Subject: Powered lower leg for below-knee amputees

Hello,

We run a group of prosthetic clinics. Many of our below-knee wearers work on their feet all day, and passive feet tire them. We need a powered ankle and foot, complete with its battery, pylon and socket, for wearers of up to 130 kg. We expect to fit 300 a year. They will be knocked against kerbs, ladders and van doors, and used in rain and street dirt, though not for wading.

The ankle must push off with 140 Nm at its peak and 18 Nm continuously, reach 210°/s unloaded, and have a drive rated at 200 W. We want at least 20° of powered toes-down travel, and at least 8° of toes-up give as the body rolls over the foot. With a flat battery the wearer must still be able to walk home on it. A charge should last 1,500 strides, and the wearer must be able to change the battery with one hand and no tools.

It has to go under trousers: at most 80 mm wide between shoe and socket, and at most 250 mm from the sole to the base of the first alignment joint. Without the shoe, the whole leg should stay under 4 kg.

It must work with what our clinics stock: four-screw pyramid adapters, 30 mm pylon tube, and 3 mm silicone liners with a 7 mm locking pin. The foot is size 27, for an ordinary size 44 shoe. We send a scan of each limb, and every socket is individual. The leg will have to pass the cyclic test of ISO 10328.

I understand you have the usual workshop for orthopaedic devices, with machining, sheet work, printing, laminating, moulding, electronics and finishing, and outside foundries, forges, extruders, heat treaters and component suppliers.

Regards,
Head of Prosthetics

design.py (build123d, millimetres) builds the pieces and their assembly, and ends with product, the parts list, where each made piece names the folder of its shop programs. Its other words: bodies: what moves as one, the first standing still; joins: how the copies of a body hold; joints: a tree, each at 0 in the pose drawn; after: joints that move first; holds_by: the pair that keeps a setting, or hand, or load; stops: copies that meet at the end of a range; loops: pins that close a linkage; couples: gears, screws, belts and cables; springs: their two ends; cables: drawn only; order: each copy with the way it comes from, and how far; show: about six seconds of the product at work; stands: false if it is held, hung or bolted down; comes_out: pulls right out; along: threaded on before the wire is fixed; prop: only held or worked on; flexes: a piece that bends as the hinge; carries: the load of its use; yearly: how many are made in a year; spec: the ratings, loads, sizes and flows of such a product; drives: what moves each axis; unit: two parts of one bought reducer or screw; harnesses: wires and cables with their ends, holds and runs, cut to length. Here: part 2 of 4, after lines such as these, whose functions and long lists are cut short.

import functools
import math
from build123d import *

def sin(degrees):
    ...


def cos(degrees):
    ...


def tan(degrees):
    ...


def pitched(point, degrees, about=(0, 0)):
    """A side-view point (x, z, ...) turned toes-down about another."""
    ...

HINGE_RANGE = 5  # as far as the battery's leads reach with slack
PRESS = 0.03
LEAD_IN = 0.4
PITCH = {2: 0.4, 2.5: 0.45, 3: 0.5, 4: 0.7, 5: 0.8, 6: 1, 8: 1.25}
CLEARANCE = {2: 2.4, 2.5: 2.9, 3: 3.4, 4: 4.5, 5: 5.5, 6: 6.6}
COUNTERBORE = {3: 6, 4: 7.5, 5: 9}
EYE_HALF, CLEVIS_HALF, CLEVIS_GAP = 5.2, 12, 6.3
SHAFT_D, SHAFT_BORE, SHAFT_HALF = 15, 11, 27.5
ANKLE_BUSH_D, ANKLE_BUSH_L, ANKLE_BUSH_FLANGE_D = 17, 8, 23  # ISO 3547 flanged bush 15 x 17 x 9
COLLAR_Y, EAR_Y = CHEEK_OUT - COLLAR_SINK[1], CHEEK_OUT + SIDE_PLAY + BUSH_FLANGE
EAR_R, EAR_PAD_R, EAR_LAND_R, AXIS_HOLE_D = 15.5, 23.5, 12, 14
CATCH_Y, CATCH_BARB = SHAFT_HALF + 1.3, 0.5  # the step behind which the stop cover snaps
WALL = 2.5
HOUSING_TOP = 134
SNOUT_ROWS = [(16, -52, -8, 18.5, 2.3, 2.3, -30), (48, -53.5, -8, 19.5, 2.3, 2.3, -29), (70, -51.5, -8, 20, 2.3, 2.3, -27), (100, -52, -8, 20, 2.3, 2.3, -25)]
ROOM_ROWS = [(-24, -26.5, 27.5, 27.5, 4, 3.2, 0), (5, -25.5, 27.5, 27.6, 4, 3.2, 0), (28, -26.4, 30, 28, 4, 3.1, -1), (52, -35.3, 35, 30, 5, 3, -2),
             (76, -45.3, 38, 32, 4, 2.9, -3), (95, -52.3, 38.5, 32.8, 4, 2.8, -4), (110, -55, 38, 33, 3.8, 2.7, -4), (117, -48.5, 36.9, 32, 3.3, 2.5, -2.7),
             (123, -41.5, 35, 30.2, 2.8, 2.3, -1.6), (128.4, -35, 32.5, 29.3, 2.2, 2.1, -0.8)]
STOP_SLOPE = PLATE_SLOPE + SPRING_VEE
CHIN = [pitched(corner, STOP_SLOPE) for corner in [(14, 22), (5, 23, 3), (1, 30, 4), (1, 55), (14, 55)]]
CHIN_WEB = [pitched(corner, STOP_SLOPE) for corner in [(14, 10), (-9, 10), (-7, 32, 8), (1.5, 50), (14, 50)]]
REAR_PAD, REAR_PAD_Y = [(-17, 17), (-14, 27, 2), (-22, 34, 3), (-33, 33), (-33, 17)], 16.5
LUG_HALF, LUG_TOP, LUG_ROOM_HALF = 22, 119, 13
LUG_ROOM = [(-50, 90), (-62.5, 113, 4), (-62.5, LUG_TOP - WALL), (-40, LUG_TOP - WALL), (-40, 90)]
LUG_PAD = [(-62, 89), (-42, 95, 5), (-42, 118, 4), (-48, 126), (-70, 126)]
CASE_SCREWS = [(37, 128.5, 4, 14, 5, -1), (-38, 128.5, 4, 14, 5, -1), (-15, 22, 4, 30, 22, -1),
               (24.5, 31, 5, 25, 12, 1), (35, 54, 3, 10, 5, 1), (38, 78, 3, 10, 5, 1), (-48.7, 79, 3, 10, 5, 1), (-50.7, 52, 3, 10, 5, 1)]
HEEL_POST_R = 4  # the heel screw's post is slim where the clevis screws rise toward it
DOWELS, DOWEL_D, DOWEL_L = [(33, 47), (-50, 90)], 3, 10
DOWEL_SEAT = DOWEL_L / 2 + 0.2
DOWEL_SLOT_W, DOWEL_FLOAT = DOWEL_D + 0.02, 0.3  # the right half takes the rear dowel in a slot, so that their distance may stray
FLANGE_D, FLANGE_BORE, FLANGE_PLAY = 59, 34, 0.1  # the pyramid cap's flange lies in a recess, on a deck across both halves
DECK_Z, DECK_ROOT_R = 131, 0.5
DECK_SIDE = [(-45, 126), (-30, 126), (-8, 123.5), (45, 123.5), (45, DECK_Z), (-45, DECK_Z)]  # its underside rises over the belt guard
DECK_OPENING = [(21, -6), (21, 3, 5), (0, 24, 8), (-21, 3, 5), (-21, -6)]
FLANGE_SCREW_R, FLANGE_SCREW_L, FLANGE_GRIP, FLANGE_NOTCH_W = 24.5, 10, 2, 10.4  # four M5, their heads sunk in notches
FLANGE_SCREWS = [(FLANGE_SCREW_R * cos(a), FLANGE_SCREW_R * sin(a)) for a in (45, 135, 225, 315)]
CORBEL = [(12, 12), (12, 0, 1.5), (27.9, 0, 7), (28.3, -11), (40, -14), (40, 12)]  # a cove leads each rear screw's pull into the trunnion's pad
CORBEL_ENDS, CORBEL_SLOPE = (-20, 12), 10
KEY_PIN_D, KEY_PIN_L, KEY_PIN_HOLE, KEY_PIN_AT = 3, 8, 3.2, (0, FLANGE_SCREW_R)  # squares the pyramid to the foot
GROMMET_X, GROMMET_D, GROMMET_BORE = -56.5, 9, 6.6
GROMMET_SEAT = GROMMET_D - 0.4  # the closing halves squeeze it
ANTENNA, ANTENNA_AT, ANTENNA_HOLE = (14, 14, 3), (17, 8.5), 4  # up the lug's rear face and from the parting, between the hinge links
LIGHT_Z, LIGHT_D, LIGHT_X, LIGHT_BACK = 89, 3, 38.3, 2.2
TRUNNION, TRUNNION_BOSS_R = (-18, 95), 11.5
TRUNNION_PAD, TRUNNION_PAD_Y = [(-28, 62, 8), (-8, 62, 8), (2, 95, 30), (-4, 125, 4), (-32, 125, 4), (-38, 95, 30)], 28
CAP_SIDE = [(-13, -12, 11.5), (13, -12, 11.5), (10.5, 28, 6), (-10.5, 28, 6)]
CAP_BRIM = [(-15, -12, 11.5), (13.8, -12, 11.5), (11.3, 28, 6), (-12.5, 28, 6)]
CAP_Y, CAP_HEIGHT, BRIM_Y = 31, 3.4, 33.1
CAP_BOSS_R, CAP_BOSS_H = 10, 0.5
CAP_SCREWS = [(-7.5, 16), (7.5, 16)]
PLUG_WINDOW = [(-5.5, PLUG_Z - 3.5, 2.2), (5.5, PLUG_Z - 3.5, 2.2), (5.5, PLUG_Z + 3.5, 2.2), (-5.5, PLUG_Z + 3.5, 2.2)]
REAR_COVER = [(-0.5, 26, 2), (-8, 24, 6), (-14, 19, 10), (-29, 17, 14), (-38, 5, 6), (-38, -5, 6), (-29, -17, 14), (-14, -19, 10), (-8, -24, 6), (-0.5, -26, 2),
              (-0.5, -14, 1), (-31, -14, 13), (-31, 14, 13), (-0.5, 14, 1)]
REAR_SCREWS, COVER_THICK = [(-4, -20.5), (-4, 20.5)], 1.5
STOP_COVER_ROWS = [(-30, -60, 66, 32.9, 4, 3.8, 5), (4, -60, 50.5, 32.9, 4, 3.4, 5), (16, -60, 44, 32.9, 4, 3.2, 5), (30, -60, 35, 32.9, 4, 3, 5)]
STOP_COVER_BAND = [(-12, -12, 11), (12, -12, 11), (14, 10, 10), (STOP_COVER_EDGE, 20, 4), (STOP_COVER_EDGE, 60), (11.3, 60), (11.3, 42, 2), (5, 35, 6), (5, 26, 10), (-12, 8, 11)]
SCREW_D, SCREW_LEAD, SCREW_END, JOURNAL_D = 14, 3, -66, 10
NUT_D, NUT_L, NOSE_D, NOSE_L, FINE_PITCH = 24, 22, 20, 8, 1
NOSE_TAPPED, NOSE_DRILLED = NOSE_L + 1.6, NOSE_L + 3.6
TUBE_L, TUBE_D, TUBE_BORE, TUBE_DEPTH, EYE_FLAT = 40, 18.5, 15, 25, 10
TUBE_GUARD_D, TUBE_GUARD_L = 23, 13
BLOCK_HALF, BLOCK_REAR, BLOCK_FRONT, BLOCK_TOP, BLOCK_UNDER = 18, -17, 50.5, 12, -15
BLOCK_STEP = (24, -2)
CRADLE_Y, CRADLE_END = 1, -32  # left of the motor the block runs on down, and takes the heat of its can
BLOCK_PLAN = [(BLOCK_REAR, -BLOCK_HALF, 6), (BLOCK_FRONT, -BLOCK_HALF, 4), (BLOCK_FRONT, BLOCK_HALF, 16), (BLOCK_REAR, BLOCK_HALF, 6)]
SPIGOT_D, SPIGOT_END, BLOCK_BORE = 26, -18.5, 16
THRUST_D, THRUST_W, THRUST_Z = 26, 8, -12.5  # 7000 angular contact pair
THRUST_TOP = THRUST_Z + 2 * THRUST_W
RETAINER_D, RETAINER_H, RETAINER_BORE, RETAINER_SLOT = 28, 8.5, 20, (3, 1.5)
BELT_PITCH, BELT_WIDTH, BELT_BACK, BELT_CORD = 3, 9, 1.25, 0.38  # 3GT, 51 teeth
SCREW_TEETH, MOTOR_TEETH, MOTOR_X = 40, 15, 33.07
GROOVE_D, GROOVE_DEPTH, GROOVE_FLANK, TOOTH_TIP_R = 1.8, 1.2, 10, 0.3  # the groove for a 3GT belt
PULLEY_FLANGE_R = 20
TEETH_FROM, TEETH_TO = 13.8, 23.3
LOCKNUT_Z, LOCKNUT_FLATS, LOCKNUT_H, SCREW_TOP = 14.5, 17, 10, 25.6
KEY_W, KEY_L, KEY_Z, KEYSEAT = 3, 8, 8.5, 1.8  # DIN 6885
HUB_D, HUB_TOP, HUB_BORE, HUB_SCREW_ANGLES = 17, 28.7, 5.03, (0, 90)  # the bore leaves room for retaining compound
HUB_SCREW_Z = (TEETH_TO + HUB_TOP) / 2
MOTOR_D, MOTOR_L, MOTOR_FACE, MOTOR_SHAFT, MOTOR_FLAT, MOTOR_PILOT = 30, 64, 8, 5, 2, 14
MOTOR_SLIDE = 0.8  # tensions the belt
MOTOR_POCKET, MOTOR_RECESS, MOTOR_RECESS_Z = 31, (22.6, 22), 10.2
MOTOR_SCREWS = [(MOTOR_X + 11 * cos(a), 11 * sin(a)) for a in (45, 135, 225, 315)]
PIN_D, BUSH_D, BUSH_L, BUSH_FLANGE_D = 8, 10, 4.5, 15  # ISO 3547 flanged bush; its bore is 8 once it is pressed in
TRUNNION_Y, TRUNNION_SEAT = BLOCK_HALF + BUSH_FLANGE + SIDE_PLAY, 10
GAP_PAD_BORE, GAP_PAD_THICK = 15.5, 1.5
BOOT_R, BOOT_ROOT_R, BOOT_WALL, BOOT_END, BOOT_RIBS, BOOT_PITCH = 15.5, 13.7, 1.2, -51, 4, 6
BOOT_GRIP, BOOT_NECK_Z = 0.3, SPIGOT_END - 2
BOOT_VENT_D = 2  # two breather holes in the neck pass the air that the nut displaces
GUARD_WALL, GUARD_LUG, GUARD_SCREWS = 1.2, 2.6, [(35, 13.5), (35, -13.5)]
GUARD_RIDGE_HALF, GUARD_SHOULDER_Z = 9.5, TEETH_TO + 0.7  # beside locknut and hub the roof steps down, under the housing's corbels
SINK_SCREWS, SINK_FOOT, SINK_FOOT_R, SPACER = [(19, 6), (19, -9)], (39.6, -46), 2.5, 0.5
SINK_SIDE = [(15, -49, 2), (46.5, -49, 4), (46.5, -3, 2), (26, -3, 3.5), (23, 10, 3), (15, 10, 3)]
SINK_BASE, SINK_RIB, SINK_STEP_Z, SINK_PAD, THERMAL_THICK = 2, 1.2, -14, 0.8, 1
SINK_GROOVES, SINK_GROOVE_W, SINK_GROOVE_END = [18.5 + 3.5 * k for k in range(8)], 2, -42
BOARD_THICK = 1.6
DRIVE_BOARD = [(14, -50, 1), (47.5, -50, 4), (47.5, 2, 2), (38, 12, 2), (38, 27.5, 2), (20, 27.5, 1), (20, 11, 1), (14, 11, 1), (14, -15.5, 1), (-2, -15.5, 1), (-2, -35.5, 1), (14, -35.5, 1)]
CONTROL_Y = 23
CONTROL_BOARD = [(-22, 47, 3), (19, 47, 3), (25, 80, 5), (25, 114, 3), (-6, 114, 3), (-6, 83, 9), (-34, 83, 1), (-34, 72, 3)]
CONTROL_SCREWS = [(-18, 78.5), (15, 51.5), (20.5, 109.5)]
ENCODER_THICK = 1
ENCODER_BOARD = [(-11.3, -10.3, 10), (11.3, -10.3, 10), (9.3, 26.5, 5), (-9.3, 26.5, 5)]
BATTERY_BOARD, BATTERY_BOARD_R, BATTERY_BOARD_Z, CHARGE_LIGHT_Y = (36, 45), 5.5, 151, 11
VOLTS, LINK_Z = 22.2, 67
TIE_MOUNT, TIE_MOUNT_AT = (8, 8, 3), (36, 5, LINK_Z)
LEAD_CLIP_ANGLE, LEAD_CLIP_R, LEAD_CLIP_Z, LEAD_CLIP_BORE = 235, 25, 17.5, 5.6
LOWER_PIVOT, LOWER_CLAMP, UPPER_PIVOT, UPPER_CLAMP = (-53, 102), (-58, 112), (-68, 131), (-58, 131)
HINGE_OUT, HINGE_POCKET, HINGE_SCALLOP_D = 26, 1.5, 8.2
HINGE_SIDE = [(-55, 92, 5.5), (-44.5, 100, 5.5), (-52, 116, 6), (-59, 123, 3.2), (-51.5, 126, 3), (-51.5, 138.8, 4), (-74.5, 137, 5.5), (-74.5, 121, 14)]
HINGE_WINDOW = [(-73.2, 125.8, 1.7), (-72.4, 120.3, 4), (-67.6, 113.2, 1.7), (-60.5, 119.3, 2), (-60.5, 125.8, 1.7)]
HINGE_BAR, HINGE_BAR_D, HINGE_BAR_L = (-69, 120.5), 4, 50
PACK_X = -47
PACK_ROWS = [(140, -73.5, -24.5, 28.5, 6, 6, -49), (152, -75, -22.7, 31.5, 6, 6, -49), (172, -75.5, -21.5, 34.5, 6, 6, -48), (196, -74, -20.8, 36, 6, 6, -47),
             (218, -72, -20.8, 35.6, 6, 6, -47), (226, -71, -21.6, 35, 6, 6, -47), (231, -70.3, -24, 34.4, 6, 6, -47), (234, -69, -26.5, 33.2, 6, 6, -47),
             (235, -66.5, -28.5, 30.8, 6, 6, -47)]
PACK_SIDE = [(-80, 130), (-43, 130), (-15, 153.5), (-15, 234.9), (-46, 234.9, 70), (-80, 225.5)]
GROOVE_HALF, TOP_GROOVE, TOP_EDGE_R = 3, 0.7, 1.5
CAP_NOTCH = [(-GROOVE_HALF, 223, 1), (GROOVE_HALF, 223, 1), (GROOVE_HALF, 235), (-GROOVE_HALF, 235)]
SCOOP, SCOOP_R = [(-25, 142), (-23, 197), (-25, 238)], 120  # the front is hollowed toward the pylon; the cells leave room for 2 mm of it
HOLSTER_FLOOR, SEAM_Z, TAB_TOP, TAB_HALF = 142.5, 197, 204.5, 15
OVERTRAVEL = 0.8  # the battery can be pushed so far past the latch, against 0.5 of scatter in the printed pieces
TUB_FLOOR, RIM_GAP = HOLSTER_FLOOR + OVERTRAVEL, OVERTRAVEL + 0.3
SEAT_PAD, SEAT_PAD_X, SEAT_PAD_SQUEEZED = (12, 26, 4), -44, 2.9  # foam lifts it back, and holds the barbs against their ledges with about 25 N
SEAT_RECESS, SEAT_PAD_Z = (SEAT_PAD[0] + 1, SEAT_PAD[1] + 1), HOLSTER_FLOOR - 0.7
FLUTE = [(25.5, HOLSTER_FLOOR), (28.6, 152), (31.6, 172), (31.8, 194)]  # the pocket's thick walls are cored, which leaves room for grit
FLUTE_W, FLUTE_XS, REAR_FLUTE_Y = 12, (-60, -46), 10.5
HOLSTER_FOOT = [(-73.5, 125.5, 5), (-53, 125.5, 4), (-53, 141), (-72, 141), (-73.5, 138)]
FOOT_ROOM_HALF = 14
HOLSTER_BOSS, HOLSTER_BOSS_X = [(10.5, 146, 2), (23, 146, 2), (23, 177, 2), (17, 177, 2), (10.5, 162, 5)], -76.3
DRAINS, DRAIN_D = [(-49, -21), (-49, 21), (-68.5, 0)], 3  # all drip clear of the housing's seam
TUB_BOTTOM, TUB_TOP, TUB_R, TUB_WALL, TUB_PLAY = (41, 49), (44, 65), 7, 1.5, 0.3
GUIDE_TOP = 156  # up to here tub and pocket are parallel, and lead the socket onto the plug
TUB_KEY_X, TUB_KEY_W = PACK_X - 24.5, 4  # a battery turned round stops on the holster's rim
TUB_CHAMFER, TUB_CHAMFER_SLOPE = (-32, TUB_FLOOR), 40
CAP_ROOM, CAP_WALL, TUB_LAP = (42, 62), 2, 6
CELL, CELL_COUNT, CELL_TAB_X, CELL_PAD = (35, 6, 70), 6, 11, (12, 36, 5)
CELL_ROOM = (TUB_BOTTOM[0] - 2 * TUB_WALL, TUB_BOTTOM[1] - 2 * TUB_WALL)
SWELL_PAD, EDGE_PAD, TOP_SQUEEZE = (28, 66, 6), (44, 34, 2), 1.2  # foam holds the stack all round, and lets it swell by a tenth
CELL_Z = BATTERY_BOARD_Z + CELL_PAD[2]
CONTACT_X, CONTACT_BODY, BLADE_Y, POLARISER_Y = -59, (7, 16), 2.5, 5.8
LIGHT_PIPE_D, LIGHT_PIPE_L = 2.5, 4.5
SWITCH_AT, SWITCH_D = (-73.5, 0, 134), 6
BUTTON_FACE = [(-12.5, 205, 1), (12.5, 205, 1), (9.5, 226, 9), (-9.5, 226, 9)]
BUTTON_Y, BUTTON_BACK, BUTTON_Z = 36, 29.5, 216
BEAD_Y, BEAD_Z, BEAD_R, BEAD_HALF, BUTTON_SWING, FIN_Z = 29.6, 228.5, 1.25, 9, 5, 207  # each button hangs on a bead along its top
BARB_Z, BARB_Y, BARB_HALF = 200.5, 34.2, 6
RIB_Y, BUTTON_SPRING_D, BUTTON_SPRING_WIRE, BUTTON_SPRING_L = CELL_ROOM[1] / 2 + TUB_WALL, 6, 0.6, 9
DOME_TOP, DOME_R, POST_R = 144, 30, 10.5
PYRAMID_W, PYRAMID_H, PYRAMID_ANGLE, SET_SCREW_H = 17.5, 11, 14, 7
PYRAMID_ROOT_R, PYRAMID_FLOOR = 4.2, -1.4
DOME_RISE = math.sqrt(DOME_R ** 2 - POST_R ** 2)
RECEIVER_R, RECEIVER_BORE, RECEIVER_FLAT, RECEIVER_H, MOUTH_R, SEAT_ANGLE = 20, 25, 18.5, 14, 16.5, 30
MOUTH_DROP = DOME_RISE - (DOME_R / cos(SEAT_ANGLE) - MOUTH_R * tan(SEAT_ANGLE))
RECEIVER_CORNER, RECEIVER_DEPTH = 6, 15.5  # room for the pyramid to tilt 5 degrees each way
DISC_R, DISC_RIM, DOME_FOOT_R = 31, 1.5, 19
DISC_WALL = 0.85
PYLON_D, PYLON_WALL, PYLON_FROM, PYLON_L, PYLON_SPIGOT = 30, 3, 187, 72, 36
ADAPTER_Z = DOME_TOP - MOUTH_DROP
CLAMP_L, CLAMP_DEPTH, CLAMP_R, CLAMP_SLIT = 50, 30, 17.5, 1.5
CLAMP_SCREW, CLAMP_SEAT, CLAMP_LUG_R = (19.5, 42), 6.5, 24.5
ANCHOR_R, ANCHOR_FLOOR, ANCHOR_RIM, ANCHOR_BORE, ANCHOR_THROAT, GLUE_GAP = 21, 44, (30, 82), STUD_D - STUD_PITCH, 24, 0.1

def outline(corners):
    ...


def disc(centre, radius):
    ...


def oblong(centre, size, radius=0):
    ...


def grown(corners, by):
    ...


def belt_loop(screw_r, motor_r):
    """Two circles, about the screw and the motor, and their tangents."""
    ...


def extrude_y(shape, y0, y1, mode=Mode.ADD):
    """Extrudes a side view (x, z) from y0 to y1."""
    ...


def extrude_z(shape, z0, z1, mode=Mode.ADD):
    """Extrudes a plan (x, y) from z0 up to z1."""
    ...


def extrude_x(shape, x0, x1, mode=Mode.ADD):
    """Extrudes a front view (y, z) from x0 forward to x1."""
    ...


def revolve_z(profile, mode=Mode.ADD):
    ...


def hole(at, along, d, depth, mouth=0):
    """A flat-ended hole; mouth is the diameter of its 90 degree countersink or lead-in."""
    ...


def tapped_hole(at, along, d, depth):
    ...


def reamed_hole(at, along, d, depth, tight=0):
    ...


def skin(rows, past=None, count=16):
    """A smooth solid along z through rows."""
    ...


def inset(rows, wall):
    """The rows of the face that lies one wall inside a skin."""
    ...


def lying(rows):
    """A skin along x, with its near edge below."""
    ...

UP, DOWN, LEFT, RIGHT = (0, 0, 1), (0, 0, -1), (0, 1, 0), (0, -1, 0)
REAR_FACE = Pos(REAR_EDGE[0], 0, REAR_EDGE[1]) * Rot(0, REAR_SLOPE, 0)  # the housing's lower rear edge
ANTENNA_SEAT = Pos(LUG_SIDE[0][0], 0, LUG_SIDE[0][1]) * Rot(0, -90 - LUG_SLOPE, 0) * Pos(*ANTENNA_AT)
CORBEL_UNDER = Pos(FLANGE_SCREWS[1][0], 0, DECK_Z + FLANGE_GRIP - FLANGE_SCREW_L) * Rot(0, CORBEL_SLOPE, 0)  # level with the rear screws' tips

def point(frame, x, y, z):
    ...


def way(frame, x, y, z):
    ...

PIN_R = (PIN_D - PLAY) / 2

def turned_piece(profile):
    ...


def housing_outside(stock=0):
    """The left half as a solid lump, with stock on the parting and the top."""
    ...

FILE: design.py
@functools.cache
def housing_room(stock=0):
    """The room in a half (drawn as a left one), less its bosses and pads."""
    with BuildPart() as room:
        add(skin(ROOM_ROWS, past=3, count=30))
        add(skin(inset(SNOUT_ROWS, WALL), past=4, count=8))
        extrude_y(LUG_ROOM, -5, LUG_ROOM_HALF)
        extrude_y(LUG_PAD, LUG_ROOM_HALF, 40, Mode.SUBTRACT)
        extrude_y(CHIN, -6, 40, Mode.SUBTRACT)
        extrude_y(CHIN_WEB, EAR_Y, 40, Mode.SUBTRACT)
        extrude_y(TRUNNION_PAD, TRUNNION_PAD_Y, 40, Mode.SUBTRACT)
        extrude_y(REAR_PAD, REAR_PAD_Y, 40, Mode.SUBTRACT)
        extrude_y(disc((0, 0), EAR_PAD_R), EAR_Y, 40, Mode.SUBTRACT)
        extrude_y(disc((0, 0), EAR_LAND_R), EAR_Y - stock, 40, Mode.SUBTRACT)
        extrude_y(disc(TRUNNION, TRUNNION_BOSS_R), TRUNNION_Y - stock, 40, Mode.SUBTRACT)
        for x, z, d, _, seat, _ in CASE_SCREWS:
            if slim := seat > EAR_Y:
                extrude_y(disc((x, z), HEEL_POST_R), -6, 40, Mode.SUBTRACT)
            extrude_y(disc((x, z), COUNTERBORE[d] / 2 + 1.6), REAR_PAD_Y if slim else -6, 40, Mode.SUBTRACT)
        for centre in DOWELS:
            extrude_y(disc(centre, 3.5), -6, 40, Mode.SUBTRACT)
        extrude_y(oblong((TIE_MOUNT_AT[0] + 5, LINK_Z), (10, TIE_MOUNT[0] + 1)), -6, 40, Mode.SUBTRACT)
        extrude_y(DECK_SIDE, -6, 40, Mode.SUBTRACT)
        extrude(CORBEL_UNDER * (Plane.YZ.offset(CORBEL_ENDS[0]) * outline(CORBEL)), CORBEL_ENDS[1] - CORBEL_ENDS[0], dir=way(CORBEL_UNDER, 1, 0, 0), mode=Mode.SUBTRACT)
        # Openings on the parting: deck, flange's recess, grommet, front light
        extrude_z(DECK_OPENING, LUG_TOP, HOUSING_TOP)
        extrude_z(oblong((0, -15), (FLANGE_D - 2, FLANGE_D + 28), FLANGE_D / 2 - 1.01), DECK_Z + stock, HOUSING_TOP + 5)
        extrude_z(oblong((GROMMET_X, -3), (GROMMET_SEAT, GROMMET_SEAT + 6), GROMMET_SEAT / 2 - 0.01), LUG_TOP - 5, LUG_TOP + 2)
        extrude_x(oblong((-2, LIGHT_Z), (LIGHT_D + 4.2, LIGHT_D + 0.2), LIGHT_D / 2), 34, 45)
    return room.part


def housing_casting(side, stock=0):
    """Outside and room of one half; the left one has the encoder's pad and the control board's bosses."""
    with BuildPart() as outside:
        add(housing_outside(stock))
        if side > 0:
            extrude_y(CAP_SIDE, 26, CAP_Y)
    with BuildPart() as room:
        add(housing_room(stock))
        for centre in CONTROL_SCREWS if side > 0 else []:
            extrude_y(disc(centre, 3), CONTROL_Y + BOARD_THICK, 40, Mode.SUBTRACT)
    return outside.part, room.part


def dowel_slot_ends():
    """The slot for the rear dowel points at the front one."""
    front, rear = (Vector(*centre) for centre in DOWELS)
    return [tuple(rear + (front - rear).normalized() * reach)[:2] for reach in (-DOWEL_FLOAT, DOWEL_FLOAT)]


@functools.cache
def housing_half(side):
    """One half of the shank's housing, drawn as a left one; side is +1 for the left, -1 for the right."""
    outside, room = housing_casting(side)
    with BuildPart() as half:
        add(outside)
        add(room, mode=Mode.SUBTRACT)
        # Ankle bush's seat
        hole((0, EAR_Y, 0), LEFT, ANKLE_BUSH_D, CATCH_Y - EAR_Y, ANKLE_BUSH_D + 2 * LEAD_IN)
        hole((0, SHAFT_HALF, 0), LEFT, AXIS_HOLE_D, 10)
        # Recess and threads for the pyramid cap
        recess_r = FLANGE_D / 2
        revolve_z([(0, DECK_Z), (recess_r, DECK_Z, DECK_ROOT_R), (recess_r, HOUSING_TOP - LEAD_IN), (recess_r + LEAD_IN, HOUSING_TOP), (0, HOUSING_TOP)], Mode.SUBTRACT)
        for x, y in FLANGE_SCREWS[:2]:
            hole((x, y, DECK_Z), DOWN, 5, FLANGE_SCREW_L)
        reamed_hole((TRUNNION[0], TRUNNION_Y, TRUNNION[1]), LEFT, PIN_D, TRUNNION_SEAT)
        for x, z in DOWELS if side > 0 else DOWELS[:1]:
            reamed_hole((x, 0, z), LEFT, DOWEL_D, DOWEL_SEAT, PRESS * (side > 0))
        if side < 0:
            extrude_y(slot(*dowel_slot_ends(), DOWEL_SLOT_W), 0, DOWEL_SEAT, Mode.SUBTRACT)
            chamfer(half.edges(Select.LAST).group_by(Axis.Y)[0], LEAD_IN)
        for x, z, d, length, seat, head_side in CASE_SCREWS:
            if head_side == side:
                hole((x, 0, z), LEFT, CLEARANCE[d], seat)
                hole((x, seat, z), LEFT, COUNTERBORE[d], 40)
            else:
                tapped_hole((x, 0, z), LEFT, d, length - seat + 3 * PITCH[d])
        for x, z in (LOWER_PIVOT, LOWER_CLAMP):
            hole((x, LUG_HALF, z), RIGHT, 4, LUG_HALF - LUG_ROOM_HALF)
        tapped_hole(point(REAR_FACE, *REAR_SCREWS[1], 0), way(REAR_FACE, *UP), 2.5, 5.5)
        if side > 0:
            reamed_hole((*KEY_PIN_AT, DECK_Z), DOWN, KEY_PIN_D, KEY_PIN_L / 2, PRESS)
            extrude_y(PLUG_WINDOW, EAR_Y - 1, 40, Mode.SUBTRACT)
            hole(point(ANTENNA_SEAT, 0, 0, 0), way(ANTENNA_SEAT, *DOWN), ANTENNA_HOLE, 2 * WALL)
            for x, z in CAP_SCREWS:
                tapped_hole((x, CAP_Y, z), RIGHT, 2, 5)
            for x, z in CONTROL_SCREWS:
                tapped_hole((x, CONTROL_Y + BOARD_THICK, z), LEFT, 2, 3.2)
    return half.part


def make_left_housing():
    return housing_half(1)


def make_right_housing():
    with BuildPart() as half:
        add(housing_half(-1))
        mirror(about=Plane.XZ, mode=Mode.REPLACE)
    return half.part


def dome(radius):
    """The dome's profile from a radius up to the pyramid's foot at z = 0."""
    outer, inner = math.degrees(math.asin(radius / DOME_R)), math.degrees(math.asin(POST_R / DOME_R))
    middle, reach = (outer + inner) / 2, DOME_R / cos((outer - inner) / 2)
    return [(radius, DOME_R * cos(outer) - DOME_RISE), (reach * sin(middle), reach * cos(middle) - DOME_RISE, DOME_R), (POST_R, 0)]


POST = [(POST_R, PYRAMID_H - 0.5), (POST_R - 0.5, PYRAMID_H)]
PYRAMID_FOOT = PYRAMID_W / 2 - PYRAMID_H * tan(PYRAMID_ANGLE)


def cut_pyramid():
    """Cuts the four undercut faces into the post; each runs out into the dome in a wide radius."""
    root = PYRAMID_FOOT + PYRAMID_FLOOR * tan(PYRAMID_ANGLE)
    flank = Plane.XZ.offset(-15) * outline([(root, PYRAMID_FLOOR, PYRAMID_ROOT_R), (15, PYRAMID_FLOOR), (15, PYRAMID_H), (PYRAMID_W / 2, PYRAMID_H)])
    for angle in range(0, 360, 90):
        extrude(Rot(0, 0, angle) * flank, 30, dir=way(Rot(0, 0, angle), *RIGHT), mode=Mode.SUBTRACT)


DISC_Z = HOUSING_TOP - DOME_TOP
CAP_UNDER, FLANGE_R, DOME_FOOT_Z = DECK_Z - DOME_TOP, (FLANGE_D - FLANGE_PLAY) / 2, dome(DOME_FOOT_R)[0][1]
PYRAMID_CAP_INSIDE = [(0, DISC_Z + 3.5), (12, DISC_Z + 3.5), (FLANGE_BORE / 2, DISC_Z + 1.5, 2), (FLANGE_BORE / 2, CAP_UNDER)]
PYRAMID_CAP_RIM = [(FLANGE_R - 0.6, CAP_UNDER), (FLANGE_R, CAP_UNDER + 0.6)]
PYRAMID_CAP_TOP = [(FLANGE_R, DISC_Z), (DOME_FOOT_R, DOME_FOOT_Z - DISC_WALL - GLUE_GAP, 0.4), *dome(DOME_FOOT_R), *POST]
FLANGE_NOTCHES = [((x, y), (1.5 * x, 1.5 * y)) for x, y in FLANGE_SCREWS]


def make_pyramid_cap():
    """Its flange is bolted down on the deck of both halves, and ties them together."""
    with BuildPart() as cap:
        revolve_z([*PYRAMID_CAP_INSIDE, *PYRAMID_CAP_RIM, *PYRAMID_CAP_TOP, (0, PYRAMID_H)])
        cut_pyramid()
        for screw, mouth in FLANGE_NOTCHES:
            extrude_z(slot(screw, mouth, FLANGE_NOTCH_W), CAP_UNDER + FLANGE_GRIP, 0, Mode.SUBTRACT)
            hole((*screw, CAP_UNDER), UP, CLEARANCE[5], FLANGE_GRIP)
        hole((*KEY_PIN_AT, CAP_UNDER), UP, KEY_PIN_HOLE, KEY_PIN_L)
    return cap.part


PYRAMID_COVER_TOP = [(DISC_R, DISC_Z), (DISC_R, DISC_Z + DISC_RIM), (DOME_FOOT_R + GLUE_GAP, DOME_FOOT_Z)]
PYRAMID_COVER_INSIDE = [(DISC_R - 1, DISC_Z), (DISC_R - 1, DISC_Z + 0.95), (DOME_FOOT_R + GLUE_GAP, DOME_FOOT_Z - DISC_WALL)]


def make_pyramid_cover():
    """The smooth disc round the dome. Bedded in neutral silicone, it keeps rain out of the flange's screws, and peels off for service."""
    return turned_piece(PYRAMID_COVER_TOP + PYRAMID_COVER_INSIDE[::-1])


def make_encoder_cap():
    """The stop cover's loop hooks under the rear of its brim, and snaps over the front."""
    with BuildPart() as cap:
        extrude_y(CAP_BRIM, BRIM_Y, CAP_Y + CAP_HEIGHT)
        chamfer(cap.edges().group_by(Axis.Y)[-1], 0.6)
        extrude_y(CAP_SIDE, CAP_Y, BRIM_Y)
        extrude_y(disc((0, 0), CAP_BOSS_R), BRIM_Y, CAP_Y + CAP_HEIGHT + CAP_BOSS_H)
        extrude_y(grown(ENCODER_BOARD, 0.2), CAP_Y, CAP_Y + ENCODER_THICK, Mode.SUBTRACT)
        for x, z in CAP_SCREWS:
            hole((x, CAP_Y, z), LEFT, CLEARANCE[2], CAP_HEIGHT)
            hole((x, CAP_Y + CAP_HEIGHT, z), RIGHT, 4.2, 1)
    return cap.part


def stop_cover_plug():
    """Three curved arms on short posts, each with a barb at its free end; z runs out along the ankle axis."""
    outer, tip, catch, arm_top = AXIS_HOLE_D / 2 - 0.15, SHAFT_HALF + 0.2, CATCH_Y - 0.1, 30.7
    inner, barb = outer - 1.3, AXIS_HOLE_D / 2 + CATCH_BARB
    post, arm = ([(inner, tip), (outer, tip), (outer, top), (inner, top)] for top in (32, arm_top))
    hook = [(inner, tip), (outer, tip), (barb, catch - 0.2), (barb, catch), (inner, catch)]
    with BuildPart() as plug:
        for start in range(0, 360, 120):
            for profile, begin, sweep in ((post, 0, 25), (arm, 0, 110), (hook, 75, 35)):
                revolve(Rot(0, 0, start + begin) * (Plane.XZ * outline(profile)), Axis.Z, sweep)
    return plug.part


def make_stop_cover():
    """Hooks under the encoder cap, wraps round the hard stop and snaps into the hole of the axis."""
    slope = Rot(0, STOP_SLOPE, 0)
    band = outline([pitched(corner, STOP_SLOPE) for corner in STOP_COVER_BAND])
    with BuildPart() as blank:
        extrude_y(band, -40, 40)
        extrude_y(grown(CAP_SIDE, 3.2), 20, 40)
        extrude_y(grown(CAP_SIDE, 0.2), 20, 40, Mode.SUBTRACT)
    with BuildPart() as cover:
        add(slope * lying(STOP_COVER_ROWS))
        add(blank.part, mode=Mode.INTERSECT)
        add(slope * lying(inset(STOP_COVER_ROWS, COVER_THICK)), mode=Mode.SUBTRACT)
        add(Rot(90, 0, 0) * stop_cover_plug())
    return cover.part

def make_rear_cover():
    with BuildPart() as cover:
        extrude_z(REAR_COVER, -COVER_THICK, 0)
        for x, y in REAR_SCREWS:
            hole((x, y, 0), DOWN, CLEARANCE[2.5], COVER_THICK)
    return cover.part


# ---------------------------------------------------------------- Actuator

def cut_round_cradle():
    """Cuts away the room for the boot behind the motor's cradle, and for the drive board's plugs to its right."""
    extrude_z(oblong((BLOCK_STEP[0] - 25, 0), (50, 40)), CRADLE_END, BLOCK_UNDER, Mode.SUBTRACT)
    extrude_z(oblong((BLOCK_STEP[0] + 20, CRADLE_Y - 20), (40, 40)), CRADLE_END, BLOCK_STEP[1], Mode.SUBTRACT)


def make_actuator_block():
    with BuildPart() as block:
        extrude_z(BLOCK_PLAN, CRADLE_END, BLOCK_TOP)
        cut_round_cradle()
        extrude_z(disc((0, 0), SPIGOT_D / 2), SPIGOT_END, BLOCK_UNDER)
        # Seat of the thrust pair, under the retainer's M28 x 1
        hole((0, 0, BLOCK_TOP), DOWN, BLOCK_BORE, BLOCK_TOP - SPIGOT_END)
        hole((0, 0, BLOCK_TOP), DOWN, THRUST_D, BLOCK_TOP - THRUST_Z)
        hole((0, 0, BLOCK_TOP), DOWN, RETAINER_D - FINE_PITCH, BLOCK_TOP - THRUST_TOP)
        hole((0, 0, BLOCK_TOP), DOWN, RETAINER_D, BLOCK_TOP - THRUST_TOP - 1.6)
        # Motor's pocket and face screws, with room to slide
        hole((MOTOR_X, 0, MOTOR_FACE), DOWN, MOTOR_POCKET, MOTOR_FACE - CRADLE_END)
        hole((MOTOR_X, 0, BLOCK_TOP), DOWN, MOTOR_PILOT + MOTOR_SLIDE, 5)
        extrude_z(oblong((MOTOR_X, 0), MOTOR_RECESS, 3.2), MOTOR_RECESS_Z, BLOCK_TOP, Mode.SUBTRACT)
        for x, y in MOTOR_SCREWS:
            hole((x, y, BLOCK_TOP), DOWN, 3 + MOTOR_SLIDE, 5)
        for x, y in GUARD_SCREWS:
            hole((x, y, BLOCK_TOP), DOWN, 2.5, 5)
        # The seats of both bushes are one bore
        for s in (-1, 1):
            hole((0, s * BLOCK_HALF, 0), (0, -s, 0), BUSH_D, BLOCK_HALF, BUSH_D + 2 * LEAD_IN)
        for x, z in SINK_SCREWS:
            tapped_hole((x, -BLOCK_HALF, z), LEFT, 3, 7)
    return block.part


def make_gap_pad():
    """Soft heat-conducting silicone round a trunnion bush, squeezed between block and housing; its slip film slides 0.3 mm as the block swings."""
    return ring(GAP_PAD_BORE, 2 * TRUNNION_BOSS_R, GAP_PAD_THICK)


PIN_TIGHT_R = (PIN_D + PRESS) / 2
TRUNNION_PIN = [(0, -TRUNNION_SEAT), (PIN_TIGHT_R - 0.4, -TRUNNION_SEAT), (PIN_TIGHT_R, 0.8 - TRUNNION_SEAT), (PIN_TIGHT_R, -0.4), (PIN_R, 0), (PIN_R, 5.3), (PIN_R - 0.4, 5.7), (0, 5.7)]


def make_trunnion_pin():
    return turned_piece(TRUNNION_PIN)


RETAINER_OUTSIDE = [(THRUST_D / 2 - 0.2, 0), (THRUST_D / 2 - 0.2, 2.5), (RETAINER_D / 2, 3.7), (RETAINER_D / 2, RETAINER_H)]


def make_bearing_retainer():
    with BuildPart() as ring:
        revolve_z([(RETAINER_BORE / 2, 0), *RETAINER_OUTSIDE, (RETAINER_BORE / 2, RETAINER_H)])
        extrude_z(oblong((0, 0), (30, RETAINER_SLOT[0])), RETAINER_H - RETAINER_SLOT[1], RETAINER_H, Mode.SUBTRACT)
    return ring.part


def tip_radius(teeth):
    return teeth * BELT_PITCH / math.tau - BELT_CORD


def groove_radius(teeth):
    return tip_radius(teeth) - GROOVE_DEPTH + GROOVE_D / 2


def belt_grooves(teeth):
    """All that lies outside a pulley's teeth: grooves with a round root and sloping flanks, between rounded tips."""
    tip = tip_radius(teeth)
    apex = groove_radius(teeth) - GROOVE_D / 2 / sin(GROOVE_FLANK)
    half = (tip + 0.5 - apex) * tan(GROOVE_FLANK)
    groove = outline([(apex, 0, GROOVE_D / 2), (tip + 0.5, -half), (tip + 0.5, half)])
    with BuildSketch() as wheel:
        Circle(tip)
        add([Rot(0, 0, 360 * k / teeth) * groove for k in range(teeth)], mode=Mode.SUBTRACT)
        fillet([corner for corner in wheel.vertices() if math.hypot(corner.X, corner.Y) > tip - 0.01], TOOTH_TIP_R)
    return disc((0, 0), tip + 2) - wheel.face()


SCREW_RIM_R, MOTOR_RIM_R = tip_radius(SCREW_TEETH) + 1, tip_radius(MOTOR_TEETH) + 1
SCREW_PULLEY_BLANK = [(7.3, THRUST_TOP), (9, THRUST_TOP + 1.7), (9, TEETH_FROM - 1), (PULLEY_FLANGE_R, TEETH_FROM - 1), (PULLEY_FLANGE_R, TEETH_FROM),
                      (SCREW_RIM_R, TEETH_FROM), (SCREW_RIM_R, TEETH_TO)]
MOTOR_PULLEY_BLANK = [(MOTOR_RIM_R, TEETH_FROM), (MOTOR_RIM_R, TEETH_TO), (HUB_D / 2, TEETH_TO), (HUB_D / 2, HUB_TOP)]
NUT_RECESS_D, KEYWAY_R = 28, JOURNAL_D / 2 + 1.4


def make_screw_pulley():
    with BuildPart() as pulley:
        revolve_z([(JOURNAL_D / 2, THRUST_TOP), *SCREW_PULLEY_BLANK, (JOURNAL_D / 2, TEETH_TO)])
        hole((0, 0, TEETH_TO), DOWN, NUT_RECESS_D, TEETH_TO - LOCKNUT_Z)
        extrude_z(belt_grooves(SCREW_TEETH), TEETH_FROM, TEETH_TO, Mode.SUBTRACT)
        extrude_z(oblong((KEYWAY_R / 2, 0), (KEYWAY_R, KEY_W)), THRUST_TOP, LOCKNUT_Z, Mode.SUBTRACT)
    return pulley.part


def make_motor_pulley():
    """Bonded to the shaft over its whole length (1.5 MPa at 0.77 N m), in steel that expands as the shaft does; two set screws back the bond up."""
    with BuildPart() as pulley:
        revolve_z([(HUB_BORE / 2, TEETH_FROM), *MOTOR_PULLEY_BLANK, (HUB_BORE / 2, HUB_TOP)])
        extrude_z(belt_grooves(MOTOR_TEETH), TEETH_FROM, TEETH_TO, Mode.SUBTRACT)
        for angle in HUB_SCREW_ANGLES:
            hole((0, 0, HUB_SCREW_Z), (cos(angle), sin(angle), 0), 3, HUB_D)
    return pulley.part


def boot_profiles():
    """Outside and inside of the boot, from its cuff on the block down to the wiper lip on the nut."""
    folds = [(BOOT_R + 0.3 if k % 2 else BOOT_ROOT_R, BOOT_NECK_Z - k * BOOT_PITCH / 2) for k in range(2 * BOOT_RIBS + 1)]
    outside = [(SPIGOT_D / 2 + 1.4, BLOCK_UNDER), (SPIGOT_D / 2 + 1.4, SPIGOT_END), *[(r, z, 1.5) for r, z in folds], (14.4, BOOT_END + 4.5), (14.4, BOOT_END)]
    cuff, lip = SPIGOT_D / 2 - BOOT_GRIP, NUT_D / 2 - BOOT_GRIP
    inside = [(cuff, BLOCK_UNDER), (cuff, SPIGOT_END), *[(r - BOOT_WALL, z, 1) for r, z in folds], (NUT_D / 2 + 0.5, BOOT_END + 3), (lip, BOOT_END + 1), (lip, BOOT_END)]
    return outside, inside


def make_boot():
    outside, inside = boot_profiles()
    with BuildPart() as boot:
        revolve_z(outside + inside[::-1])
        for side in (-1, 1):
            hole((0, 0, BOOT_NECK_Z), (side, 0, 0), BOOT_VENT_D, BOOT_R)
    return boot.part


BUMPER_D, BUMPER_THICK = 23, 2


def make_bumper():
    """The nut meets it just past the controller's toes-down limit"""
    with BuildPart() as ring:
        extrude_z(disc((0, 0), BUMPER_D / 2), 0, BUMPER_THICK)
        hole((0, 0, 0), UP, BLOCK_BORE, BUMPER_THICK)
    return ring.part


LEAD_CLIP = Rot(0, 0, LEAD_CLIP_ANGLE) * Pos(LEAD_CLIP_R, 0, LEAD_CLIP_Z)


def make_belt_guard():
    def cut_roof(rise):
        extrude_y([(-24, TEETH_TO + 0.3 + rise), (22, HUB_TOP + 0.8 + rise), (50, HUB_TOP + 0.8 + rise), (50, 40), (-24, 40)], -25, 25, Mode.SUBTRACT)
        for s in (-1, 1):
            extrude_z(oblong((10, s * (GUARD_RIDGE_HALF + rise + 10)), (80, 20)), GUARD_SHOULDER_Z + rise, 40, Mode.SUBTRACT)

    screw_r, motor_r = PULLEY_FLANGE_R + 0.8, HUB_D / 2 + 1.1
    with BuildPart() as room:
        extrude_z(belt_loop(screw_r, motor_r), BLOCK_TOP, 35)
        cut_roof(0)
    with BuildPart() as guard:
        extrude_z(belt_loop(screw_r + GUARD_WALL, motor_r + GUARD_WALL), BLOCK_TOP, 35)
        cut_roof(GUARD_WALL)
        for x, y in GUARD_SCREWS:
            extrude_z(oblong((x, y - math.copysign(3, y)), (8, 13), 3), BLOCK_TOP, BLOCK_TOP + GUARD_LUG)
            hole((x, y, BLOCK_TOP), UP, CLEARANCE[2.5], GUARD_LUG)
        # The clip for the battery's leads
        jaws = disc((0, 0), LEAD_CLIP_BORE / 2 + GUARD_WALL) - disc((0, 0), LEAD_CLIP_BORE / 2) - outline(oblong((3, 0), (6, 2.6)))
        extrude(LEAD_CLIP * (Plane.XZ * jaws), 2, both=True)
        add(room.part, mode=Mode.SUBTRACT)
    return guard.part


def make_heat_sink():
    """The ribbed plate over the drive board; y = 0 lies on the board's back. Screws at both ends squeeze the pad by a fifth."""
    with BuildPart() as sink:
        extrude_y(SINK_SIDE, -SINK_BASE - SINK_RIB, 0)
        extrude_y(oblong((30, SINK_STEP_Z + 20), (40, 40)), -SINK_BASE - SINK_RIB, -SINK_BASE, Mode.SUBTRACT)
        extrude_y(outline(oblong((30, SINK_STEP_Z - 20), (40, 40))) - disc(SINK_FOOT, SINK_FOOT_R), -SINK_PAD, 0, Mode.SUBTRACT)
        for x in SINK_GROOVES:
            extrude_y(slot((x, SINK_GROOVE_END), (x, 0), SINK_GROOVE_W), -SINK_BASE - SINK_RIB, -SINK_BASE, Mode.SUBTRACT)
        for x, z in SINK_SCREWS:
            hole((x, 0, z), RIGHT, CLEARANCE[3], SINK_BASE)
        hole((SINK_FOOT[0], 0, SINK_FOOT[1]), RIGHT, 2.5, SINK_BASE + SINK_RIB)
    return sink.part


THERMAL_PAD = oblong((30.75, -29), (29, 28), 3)


def make_thermal_pad():
    with BuildPart() as pad:
        extrude_z(THERMAL_PAD, 0, THERMAL_THICK)
    return pad.part


# ---------------------------------------------------------------- Boards

def flipped(corners):
    """A side view as seen from the left."""
    return [(-x, *rest) for x, *rest in corners]


def bare_board(corners, thickness, holes=(), d=0):
    with BuildPart() as board:
        extrude_z(corners, 0, thickness)
        for x, y in holes:
            hole((x, y, 0), UP, d, thickness)
    return board.part


def make_drive_board():
    return bare_board(flipped(DRIVE_BOARD), BOARD_THICK, flipped([*SINK_SCREWS, SINK_FOOT]), 3.2)


def make_control_board():
    return bare_board(CONTROL_BOARD, BOARD_THICK, CONTROL_SCREWS, 2.2)


def make_encoder_board():
    return bare_board(ENCODER_BOARD, ENCODER_THICK, CAP_SCREWS, 2.2)


def make_battery_board():
    return bare_board(oblong((0, 0), BATTERY_BOARD, BATTERY_BOARD_R), BOARD_THICK)


# ---------------------------------------------------------------- Battery, holster and hinge

def hinge_slot_ends():
    """The two ends of the lower and of the upper clamp screw's slot."""
    return [(LOWER_CLAMP, pitched(LOWER_CLAMP, HINGE_RANGE, LOWER_PIVOT)), (UPPER_CLAMP, pitched(UPPER_CLAMP, -HINGE_RANGE, UPPER_PIVOT))]


HINGE_HOLE_D = 4.3


def slot(a, b, width):
    with BuildSketch() as sketch:
        SlotCenterPoint(((a[0] + b[0]) / 2, (a[1] + b[1]) / 2), b, width)
    return sketch.sketch


def hinge_link(side):
    """One side of the battery hinge; side is +1 for the left. Each link is screwed flat to lug and holster, whatever their width."""
    inner, floor, outer = side * LUG_HALF, side * (HINGE_OUT - HINGE_POCKET), side * HINGE_OUT
    with BuildPart() as link:
        extrude_y(HINGE_SIDE, inner, outer)
        extrude_y(HINGE_WINDOW, floor, outer, Mode.SUBTRACT)
        for width, depth in ((HINGE_SCALLOP_D, floor), (HINGE_HOLE_D, inner)):
            for centre in (LOWER_PIVOT, UPPER_PIVOT):
                extrude_y(disc(centre, width / 2), depth, outer, Mode.SUBTRACT)
            for a, b in hinge_slot_ends():
                extrude_y(slot(a, b, width), depth, outer, Mode.SUBTRACT)
        hole((HINGE_BAR[0], inner, HINGE_BAR[1]), (0, side, 0), HINGE_BAR_D - PRESS, HINGE_OUT - LUG_HALF, HINGE_BAR_D + 2 * LEAD_IN)
    return link.part


def make_left_hinge_link():
    return hinge_link(1)


def make_right_hinge_link():
    return hinge_link(-1)


@functools.cache
def pack_skin():
    """Battery and holster as one lump: its top falls toward the rear, its front is hollowed, and its lower front edge is bevelled."""
    with BuildPart() as lump:
        add(skin(PACK_ROWS, count=40))
        extrude_y(PACK_SIDE, -40, 40, Mode.INTERSECT)
        loft([Plane.XY.offset(z) * disc((x + SCOOP_R, 0), SCOOP_R) for x, z in SCOOP], mode=Mode.SUBTRACT)
        top = lump.faces().filter_by(GeomType.BSPLINE, reverse=True).filter_by_position(Axis.Z, BUTTON_Z, 240)
        fillet(top.edges().filter_by(GeomType.BSPLINE), TOP_EDGE_R)
    return lump.part


def tub_lump(grow, top=SEAM_Z):
    """The tub's outside, grown all round: parallel at the bottom, then widening to the seam."""
    low, high = (oblong((PACK_X, 0), (x + 2 * grow, y + 2 * grow), TUB_R + grow) for x, y in (TUB_BOTTOM, TUB_TOP))
    bevel = [pitched(corner, -TUB_CHAMFER_SLOPE, TUB_CHAMFER) for corner in oblong((TUB_CHAMFER[0], TUB_CHAMFER[1] - grow - 10), (40, 20))]
    with BuildPart() as lump:
        extrude_z(low, TUB_FLOOR - min(grow, 0), GUIDE_TOP)
        loft([Plane.XY.offset(GUIDE_TOP) * outline(low), Plane.XY.offset(SEAM_Z) * outline(high)])
        if top > SEAM_Z:
            extrude_z(high, SEAM_Z, top)
        extrude_y(bevel, -40, 40, Mode.SUBTRACT)
    return lump.part


def tub_key(grow):
    return oblong((TUB_KEY_X + 2.5, 0), (5 + 2 * grow, TUB_KEY_W + 2 * grow))


def holster_rim(gap):
    """All above the holster's rim, which rises in a tab under each button."""
    tab = [(PACK_X + s * (TAB_HALF + gap + lean), z) for s, lean, z in ((-1, 1, SEAM_Z), (-1, 0, TAB_TOP + gap), (1, 0, TAB_TOP + gap), (1, 1, SEAM_Z))]
    return [(-90, SEAM_Z), *tab, (-10, SEAM_Z), (-10, 240), (-90, 240)]


def make_holster():
    with BuildPart() as holster:
        add(pack_skin())
        extrude_y([(x, z - RIM_GAP) for x, z in holster_rim(0)], -40, 40, Mode.SUBTRACT)
        extrude_y(HOLSTER_FOOT, -LUG_HALF, LUG_HALF)
        extrude_x(HOLSTER_BOSS, HOLSTER_BOSS_X, PACK_X)
        add(Pos(0, 0, -OVERTRAVEL) * tub_lump(TUB_PLAY, TAB_TOP), mode=Mode.SUBTRACT)
        for x in FLUTE_XS:
            extrude_x(FLUTE + flipped(FLUTE)[::-1], x, x + FLUTE_W, Mode.SUBTRACT)
        extrude_z(tub_key(TUB_PLAY + 0.1), HOLSTER_FLOOR, SEAM_Z, Mode.SUBTRACT)
        for y in (-REAR_FLUTE_Y, REAR_FLUTE_Y):
            extrude_z(oblong((TUB_KEY_X + 2.5, y), (6, FLUTE_W)), HOLSTER_FLOOR, FLUTE[-1][1], Mode.SUBTRACT)
        for x, y in DRAINS:
            hole((x, y, HOLSTER_FLOOR), DOWN, DRAIN_D, 3.5)
        extrude_z(oblong((SEAT_PAD_X, 0), SEAT_RECESS, 1), SEAT_PAD_Z, HOLSTER_FLOOR, Mode.SUBTRACT)
        # Pockets for the buttons' barbs
        extrude_z(oblong((PACK_X, 0), (2 * BARB_HALF + 1.5, 2 * BARB_Y + 0.6)), BARB_Z - 5 - OVERTRAVEL, BARB_Z, Mode.SUBTRACT)
        # Room for plug, switch and leads
        extrude_z(oblong((SWITCH_AT[0] + 2 + 15, 0), (30, 2 * FOOT_ROOM_HALF), 1), 120, PACK_ROWS[0][0] - 0.5, Mode.SUBTRACT)
        extrude_z(oblong((CONTACT_X, 0), (CONTACT_BODY[0] + 0.2, CONTACT_BODY[1] + 0.2)), 135, HOLSTER_FLOOR, Mode.SUBTRACT)
        extrude_z(oblong((CONTACT_X, 0), (CONTACT_BODY[0] + 3.4, CONTACT_BODY[1] + 3.4)), HOLSTER_FLOOR - 1.2, HOLSTER_FLOOR, Mode.SUBTRACT)
        hole(SWITCH_AT, (1, 0, 0), SWITCH_D + 0.2, 3)
        for x, z in (UPPER_PIVOT, UPPER_CLAMP):
            for s in (-1, 1):
                hole((x, s * LUG_HALF, z), (0, -s, 0), 5, 7)
    return holster.part


def cell_room():
    with BuildPart() as room:
        extrude_z(oblong((PACK_X, 0), CELL_ROOM, TUB_R - TUB_WALL), TUB_FLOOR, SEAM_Z + TUB_LAP)
    return room.part


def make_battery_tub():
    floor, shelf, pad_top = TUB_FLOOR + TUB_WALL, BARB_Z - 4.7, SEAT_PAD_Z + SEAT_PAD_SQUEEZED
    mouth = oblong((PACK_X, 0), (CAP_ROOM[0] - 3, CAP_ROOM[1] - 3), TUB_R - TUB_WALL)
    # Hollows between the cells' flat walls and the sloping sides, parted by a web under each button
    with BuildPart() as hollows:
        add(tub_lump(-TUB_WALL, SEAM_Z + TUB_LAP))
        extrude_z(mouth, GUIDE_TOP + 16, SEAM_Z + TUB_LAP, Mode.INTERSECT)
        for size in ((60, 2 * RIB_Y), (4, 80)):
            extrude_z(oblong((PACK_X, 0), size), floor, SEAM_Z + TUB_LAP, Mode.SUBTRACT)
    with BuildPart() as tub:
        add(tub_lump(0))
        extrude_z(tub_key(0), TUB_FLOOR, SEAM_Z)
        extrude_z(oblong((PACK_X, 0), (CAP_ROOM[0] - 0.2, CAP_ROOM[1] - 0.2), TUB_R), SEAM_Z, SEAM_Z + TUB_LAP)
        add(tub_lump(-TUB_WALL, SEAM_Z + TUB_LAP) & cell_room(), mode=Mode.SUBTRACT)
        add(hollows.part, mode=Mode.SUBTRACT)
        # Notches for the holster's tabs, and for the buttons' legs, which stand on their floor
        for s in (-1, 1):
            extrude_z(oblong((PACK_X, s * (RIB_Y + 10)), (2 * TAB_HALF, 20)), SEAM_Z, SEAM_Z + TUB_LAP, Mode.SUBTRACT)
            extrude_z(oblong((PACK_X, s * (RIB_Y + 10)), (2 * BARB_HALF + 1.5, 20)), shelf, SEAM_Z, Mode.SUBTRACT)
        # Posts under the board; socket and light pipe are potted in the floor
        for x, y in oblong((PACK_X, 0), (BATTERY_BOARD[0] - 8, BATTERY_BOARD[1] - 6)):
            extrude_z(disc((x, y), 2), floor, BATTERY_BOARD_Z - BOARD_THICK)
        extrude_z(oblong((CONTACT_X, 0), (CONTACT_BODY[0] + 0.2, CONTACT_BODY[1] + 0.2)), TUB_FLOOR, floor, Mode.SUBTRACT)
        hole((CONTACT_X, CHARGE_LIGHT_Y, TUB_FLOOR), UP, LIGHT_PIPE_D + 0.1, TUB_WALL)
        # Recess for the seat pad
        recess = oblong((SEAT_PAD_X, 0), SEAT_RECESS, 1)
        extrude_z(grown(recess, TUB_WALL), floor, pad_top + TUB_WALL)
        extrude_z(recess, TUB_FLOOR, pad_top, Mode.SUBTRACT)
    return tub.part


def make_battery_cap():
    window = grown([(PACK_X - 13, TAB_TOP - 3), (PACK_X + 13, TAB_TOP - 3), *[(PACK_X + x, *rest) for x, *rest in BUTTON_FACE[2:]]], 0.25)
    wall, lap_top, bead_room = CAP_ROOM[1] / 2, SEAM_Z + TUB_LAP + 0.2, BEAD_R + 0.2
    with BuildPart() as room:
        extrude_z(oblong((PACK_X, 0), CAP_ROOM, TUB_R), SEAM_Z, 240)
        extrude_y([(x, z - CAP_WALL, *rest) for x, z, *rest in PACK_SIDE], -40, 40, Mode.INTERSECT)
        extrude_y([(-24, 225), (-24, 240), (-35, 240)], -40, 40, Mode.SUBTRACT)
        extrude_z(oblong((PACK_X, 0), (CELL_PAD[0] + 1, 2 * RIB_Y)), CELL_Z + CELL[2] + CELL_PAD[2] - TOP_SQUEEZE, 240, Mode.SUBTRACT)
        for s in (-1, 1):
            # The wall that seats the spring, two fins that stop the button, and the bearing of its bead
            extrude_z(oblong((PACK_X, s * (RIB_Y - TUB_WALL / 2)), (60, TUB_WALL)), lap_top, 240, Mode.SUBTRACT)
            for x in (-5, 5):
                extrude_y(oblong((PACK_X + x, FIN_Z + 15), (2, 30)), s * RIB_Y, s * (BUTTON_BACK - (BEAD_Z - FIN_Z) * tan(BUTTON_SWING)), Mode.SUBTRACT)
            extrude_y(oblong((PACK_X, BEAD_Z + 4), (2 * BEAD_HALF, 10)), s * RIB_Y, s * (BEAD_Y - bead_room), Mode.SUBTRACT)
            extrude_y(oblong((PACK_X, BEAD_Z + bead_room + 5), (2 * BEAD_HALF, 10)), s * RIB_Y, s * wall, Mode.SUBTRACT)
    with BuildPart() as cap:
        add(pack_skin())
        extrude_y(holster_rim(0.3), -40, 40, Mode.INTERSECT)
        add(room.part, mode=Mode.SUBTRACT)
        extrude_x(CAP_NOTCH, -80, PACK_X - CAP_ROOM[0] / 2 - TUB_WALL, Mode.SUBTRACT)
        extrude_y([*((x, z - TOP_GROOVE, *rest) for x, z, *rest in PACK_SIDE[3:]), (-80, 240), (-15, 240)], -GROOVE_HALF, GROOVE_HALF, Mode.SUBTRACT)
        for s in (-1, 1):
            extrude_y(window, s * (wall - 1), s * 40, Mode.SUBTRACT)
    return cap.part


def make_release_button():
    wall = CAP_ROOM[1] / 2
    with BuildPart() as button:
        extrude_y(BUTTON_FACE, wall, BUTTON_Y)
        extrude_y(oblong((0, 216.3), (27, 22.6), 2), BUTTON_BACK, wall)
        extrude_y(oblong((0, BEAD_Z - 1), (2 * BEAD_HALF, 2)), BUTTON_BACK, BEAD_Y + 1)
        extrude_x(disc((BEAD_Y, BEAD_Z), BEAD_R), -BEAD_HALF, BEAD_HALF)
        extrude_x([(BUTTON_BACK, 206), (BUTTON_BACK, BARB_Z - 4.5), (32.2, BARB_Z - 4.5), (BARB_Y, BARB_Z - 0.8), (BARB_Y, BARB_Z), (32.2, BARB_Z), (32.2, 206)], -BARB_HALF, BARB_HALF)
        for radius in (4, 7.5):
            extrude_y(disc((0, BUTTON_Z), radius) - disc((0, BUTTON_Z), radius - 1.2), BUTTON_Y - 0.5, BUTTON_Y, Mode.SUBTRACT)
        hole((0, BUTTON_BACK, BUTTON_Z), LEFT, BUTTON_SPRING_D + 0.6, RIB_Y + BUTTON_SPRING_L - BUTTON_BACK)
    return button.part


def make_button_spring():
    return ring(BUTTON_SPRING_D - 2 * BUTTON_SPRING_WIRE, BUTTON_SPRING_D, BUTTON_SPRING_L)


def foam_pad(size):
    with BuildPart() as pad:
        extrude_z(oblong((0, 0), size, 1), 0, size[2])
    return pad.part


def make_cell_pad():
    return foam_pad(CELL_PAD)


def make_seat_pad():
    return foam_pad(SEAT_PAD)


def make_swell_pad():
    return foam_pad(SWELL_PAD)


def make_edge_pad():
    return foam_pad(EDGE_PAD)


# ---------------------------------------------------------------- Pylon and socket

def make_output_tube():
    """Screws on the nut's M20 x 1 nose; the origin is the middle of its eye."""
    with BuildPart() as tube:
        revolve_z([*TUBE_OUTSIDE, (0, TUBE_L)])
        hole((0, 0, TUBE_L), DOWN, TUBE_BORE, TUBE_DEPTH)
        hole((0, 0, TUBE_L), DOWN, NOSE_D - FINE_PITCH, NOSE_DRILLED)
        hole((0, 0, TUBE_L), DOWN, NOSE_D, NOSE_TAPPED)
        for s in (-1, 1):
            extrude_y(oblong((0, 0), (30, 2 * EYE_FLAT)), s * EYE_HALF, s * 15, Mode.SUBTRACT)
            hole((0, s * EYE_HALF, 0), (0, -s, 0), BUSH_D, EYE_HALF, BUSH_D + 2 * LEAD_IN)
    return tube.part


def make_tube_guard():
    """The black sleeve on the output tube's stem."""
    return ring(TUBE_D + 0.3, TUBE_GUARD_D, TUBE_GUARD_L)


TUBE_OUTSIDE = [(0, -TUBE_D / 2), (TUBE_D / 2, -TUBE_D / 2, TUBE_D / 2 - 1), (TUBE_D / 2, TUBE_L - 17), (NUT_D / 2, TUBE_L - 12.5), (NUT_D / 2, TUBE_L - 0.3), (NUT_D / 2 - 0.3, TUBE_L)]
SEAT_DEPTH = (MOUTH_R - RECEIVER_BORE / 2) * tan(SEAT_ANGLE)
RECEIVER_SEAT = [(RECEIVER_BORE / 2, SEAT_DEPTH), (MOUTH_R, 0)]
RECEIVER_ROOM = oblong((0, 0), (RECEIVER_BORE + 0.2, RECEIVER_BORE + 0.2), RECEIVER_CORNER)
RECEIVER_RING = [(18, 0), (RECEIVER_R, 9, 6), (RECEIVER_R, RECEIVER_H, 2)]


def set_screw_tips():
    """Where the four M8 set screws bear on a pyramid, from the receiver's mouth; z points out along each screw."""
    tip = Pos(PYRAMID_FOOT + SET_SCREW_H * tan(PYRAMID_ANGLE), 0, SET_SCREW_H + MOUTH_DROP) * Rot(0, 90 + PYRAMID_ANGLE, 0)
    return [Rot(0, 0, angle) * tip for angle in range(0, 360, 90)]


def cut_receiver():
    """Cuts the square room, the set screws' threads, and the flats between them."""
    extrude_z(RECEIVER_ROOM, 0, RECEIVER_DEPTH, Mode.SUBTRACT)
    for tip in set_screw_tips():
        hole(point(tip, 0, 0, 0), way(tip, *UP), 8, 18)
    for angle in range(45, 360, 90):
        extrude_z(Rot(0, 0, angle) * outline(oblong((RECEIVER_FLAT + 3, 0), (6, 30))), 0, RECEIVER_H + 6, Mode.SUBTRACT)


SLEEVE_L = PYLON_FROM - ADAPTER_Z
SPIGOT_R = PYLON_D / 2 - PYLON_WALL - 0.1
ADAPTER_OUTSIDE = [*RECEIVER_RING, (15.3, 19, 6), (15.3, SLEEVE_L), (SPIGOT_R, SLEEVE_L), (SPIGOT_R, SLEEVE_L + PYLON_SPIGOT - 1), (SPIGOT_R - 0.5, SLEEVE_L + PYLON_SPIGOT)]
ADAPTER_BORE, ADAPTER_STEP = 18, 42


def make_tube_adapter():
    with BuildPart() as adapter:
        revolve_z([*RECEIVER_SEAT, *ADAPTER_OUTSIDE, (ADAPTER_BORE / 2, SLEEVE_L + PYLON_SPIGOT), (ADAPTER_BORE / 2, ADAPTER_STEP), (RECEIVER_BORE / 2, ADAPTER_STEP - 2)])
        cut_receiver()
    return adapter.part


def make_pylon_tube():
    return ring(PYLON_D - 2 * PYLON_WALL, PYLON_D, PYLON_L)

CLAMP_WAIST = [(16.8, 18, 4), (16.8, 33), (CLAMP_R, 34)]
CLAMP_BEAD = [(CLAMP_R, 35), (CLAMP_LUG_R, 38, 4), (CLAMP_LUG_R, 46, 4), (CLAMP_R, 49), (CLAMP_R, CLAMP_L)]
CLAMP_INSIDE = [(PYLON_D / 2 + 0.5, CLAMP_L), (PYLON_D / 2 + 0.02, CLAMP_L - 0.5), (PYLON_D / 2 + 0.02, CLAMP_L - CLAMP_DEPTH), (RECEIVER_BORE / 2, CLAMP_L - CLAMP_DEPTH)]
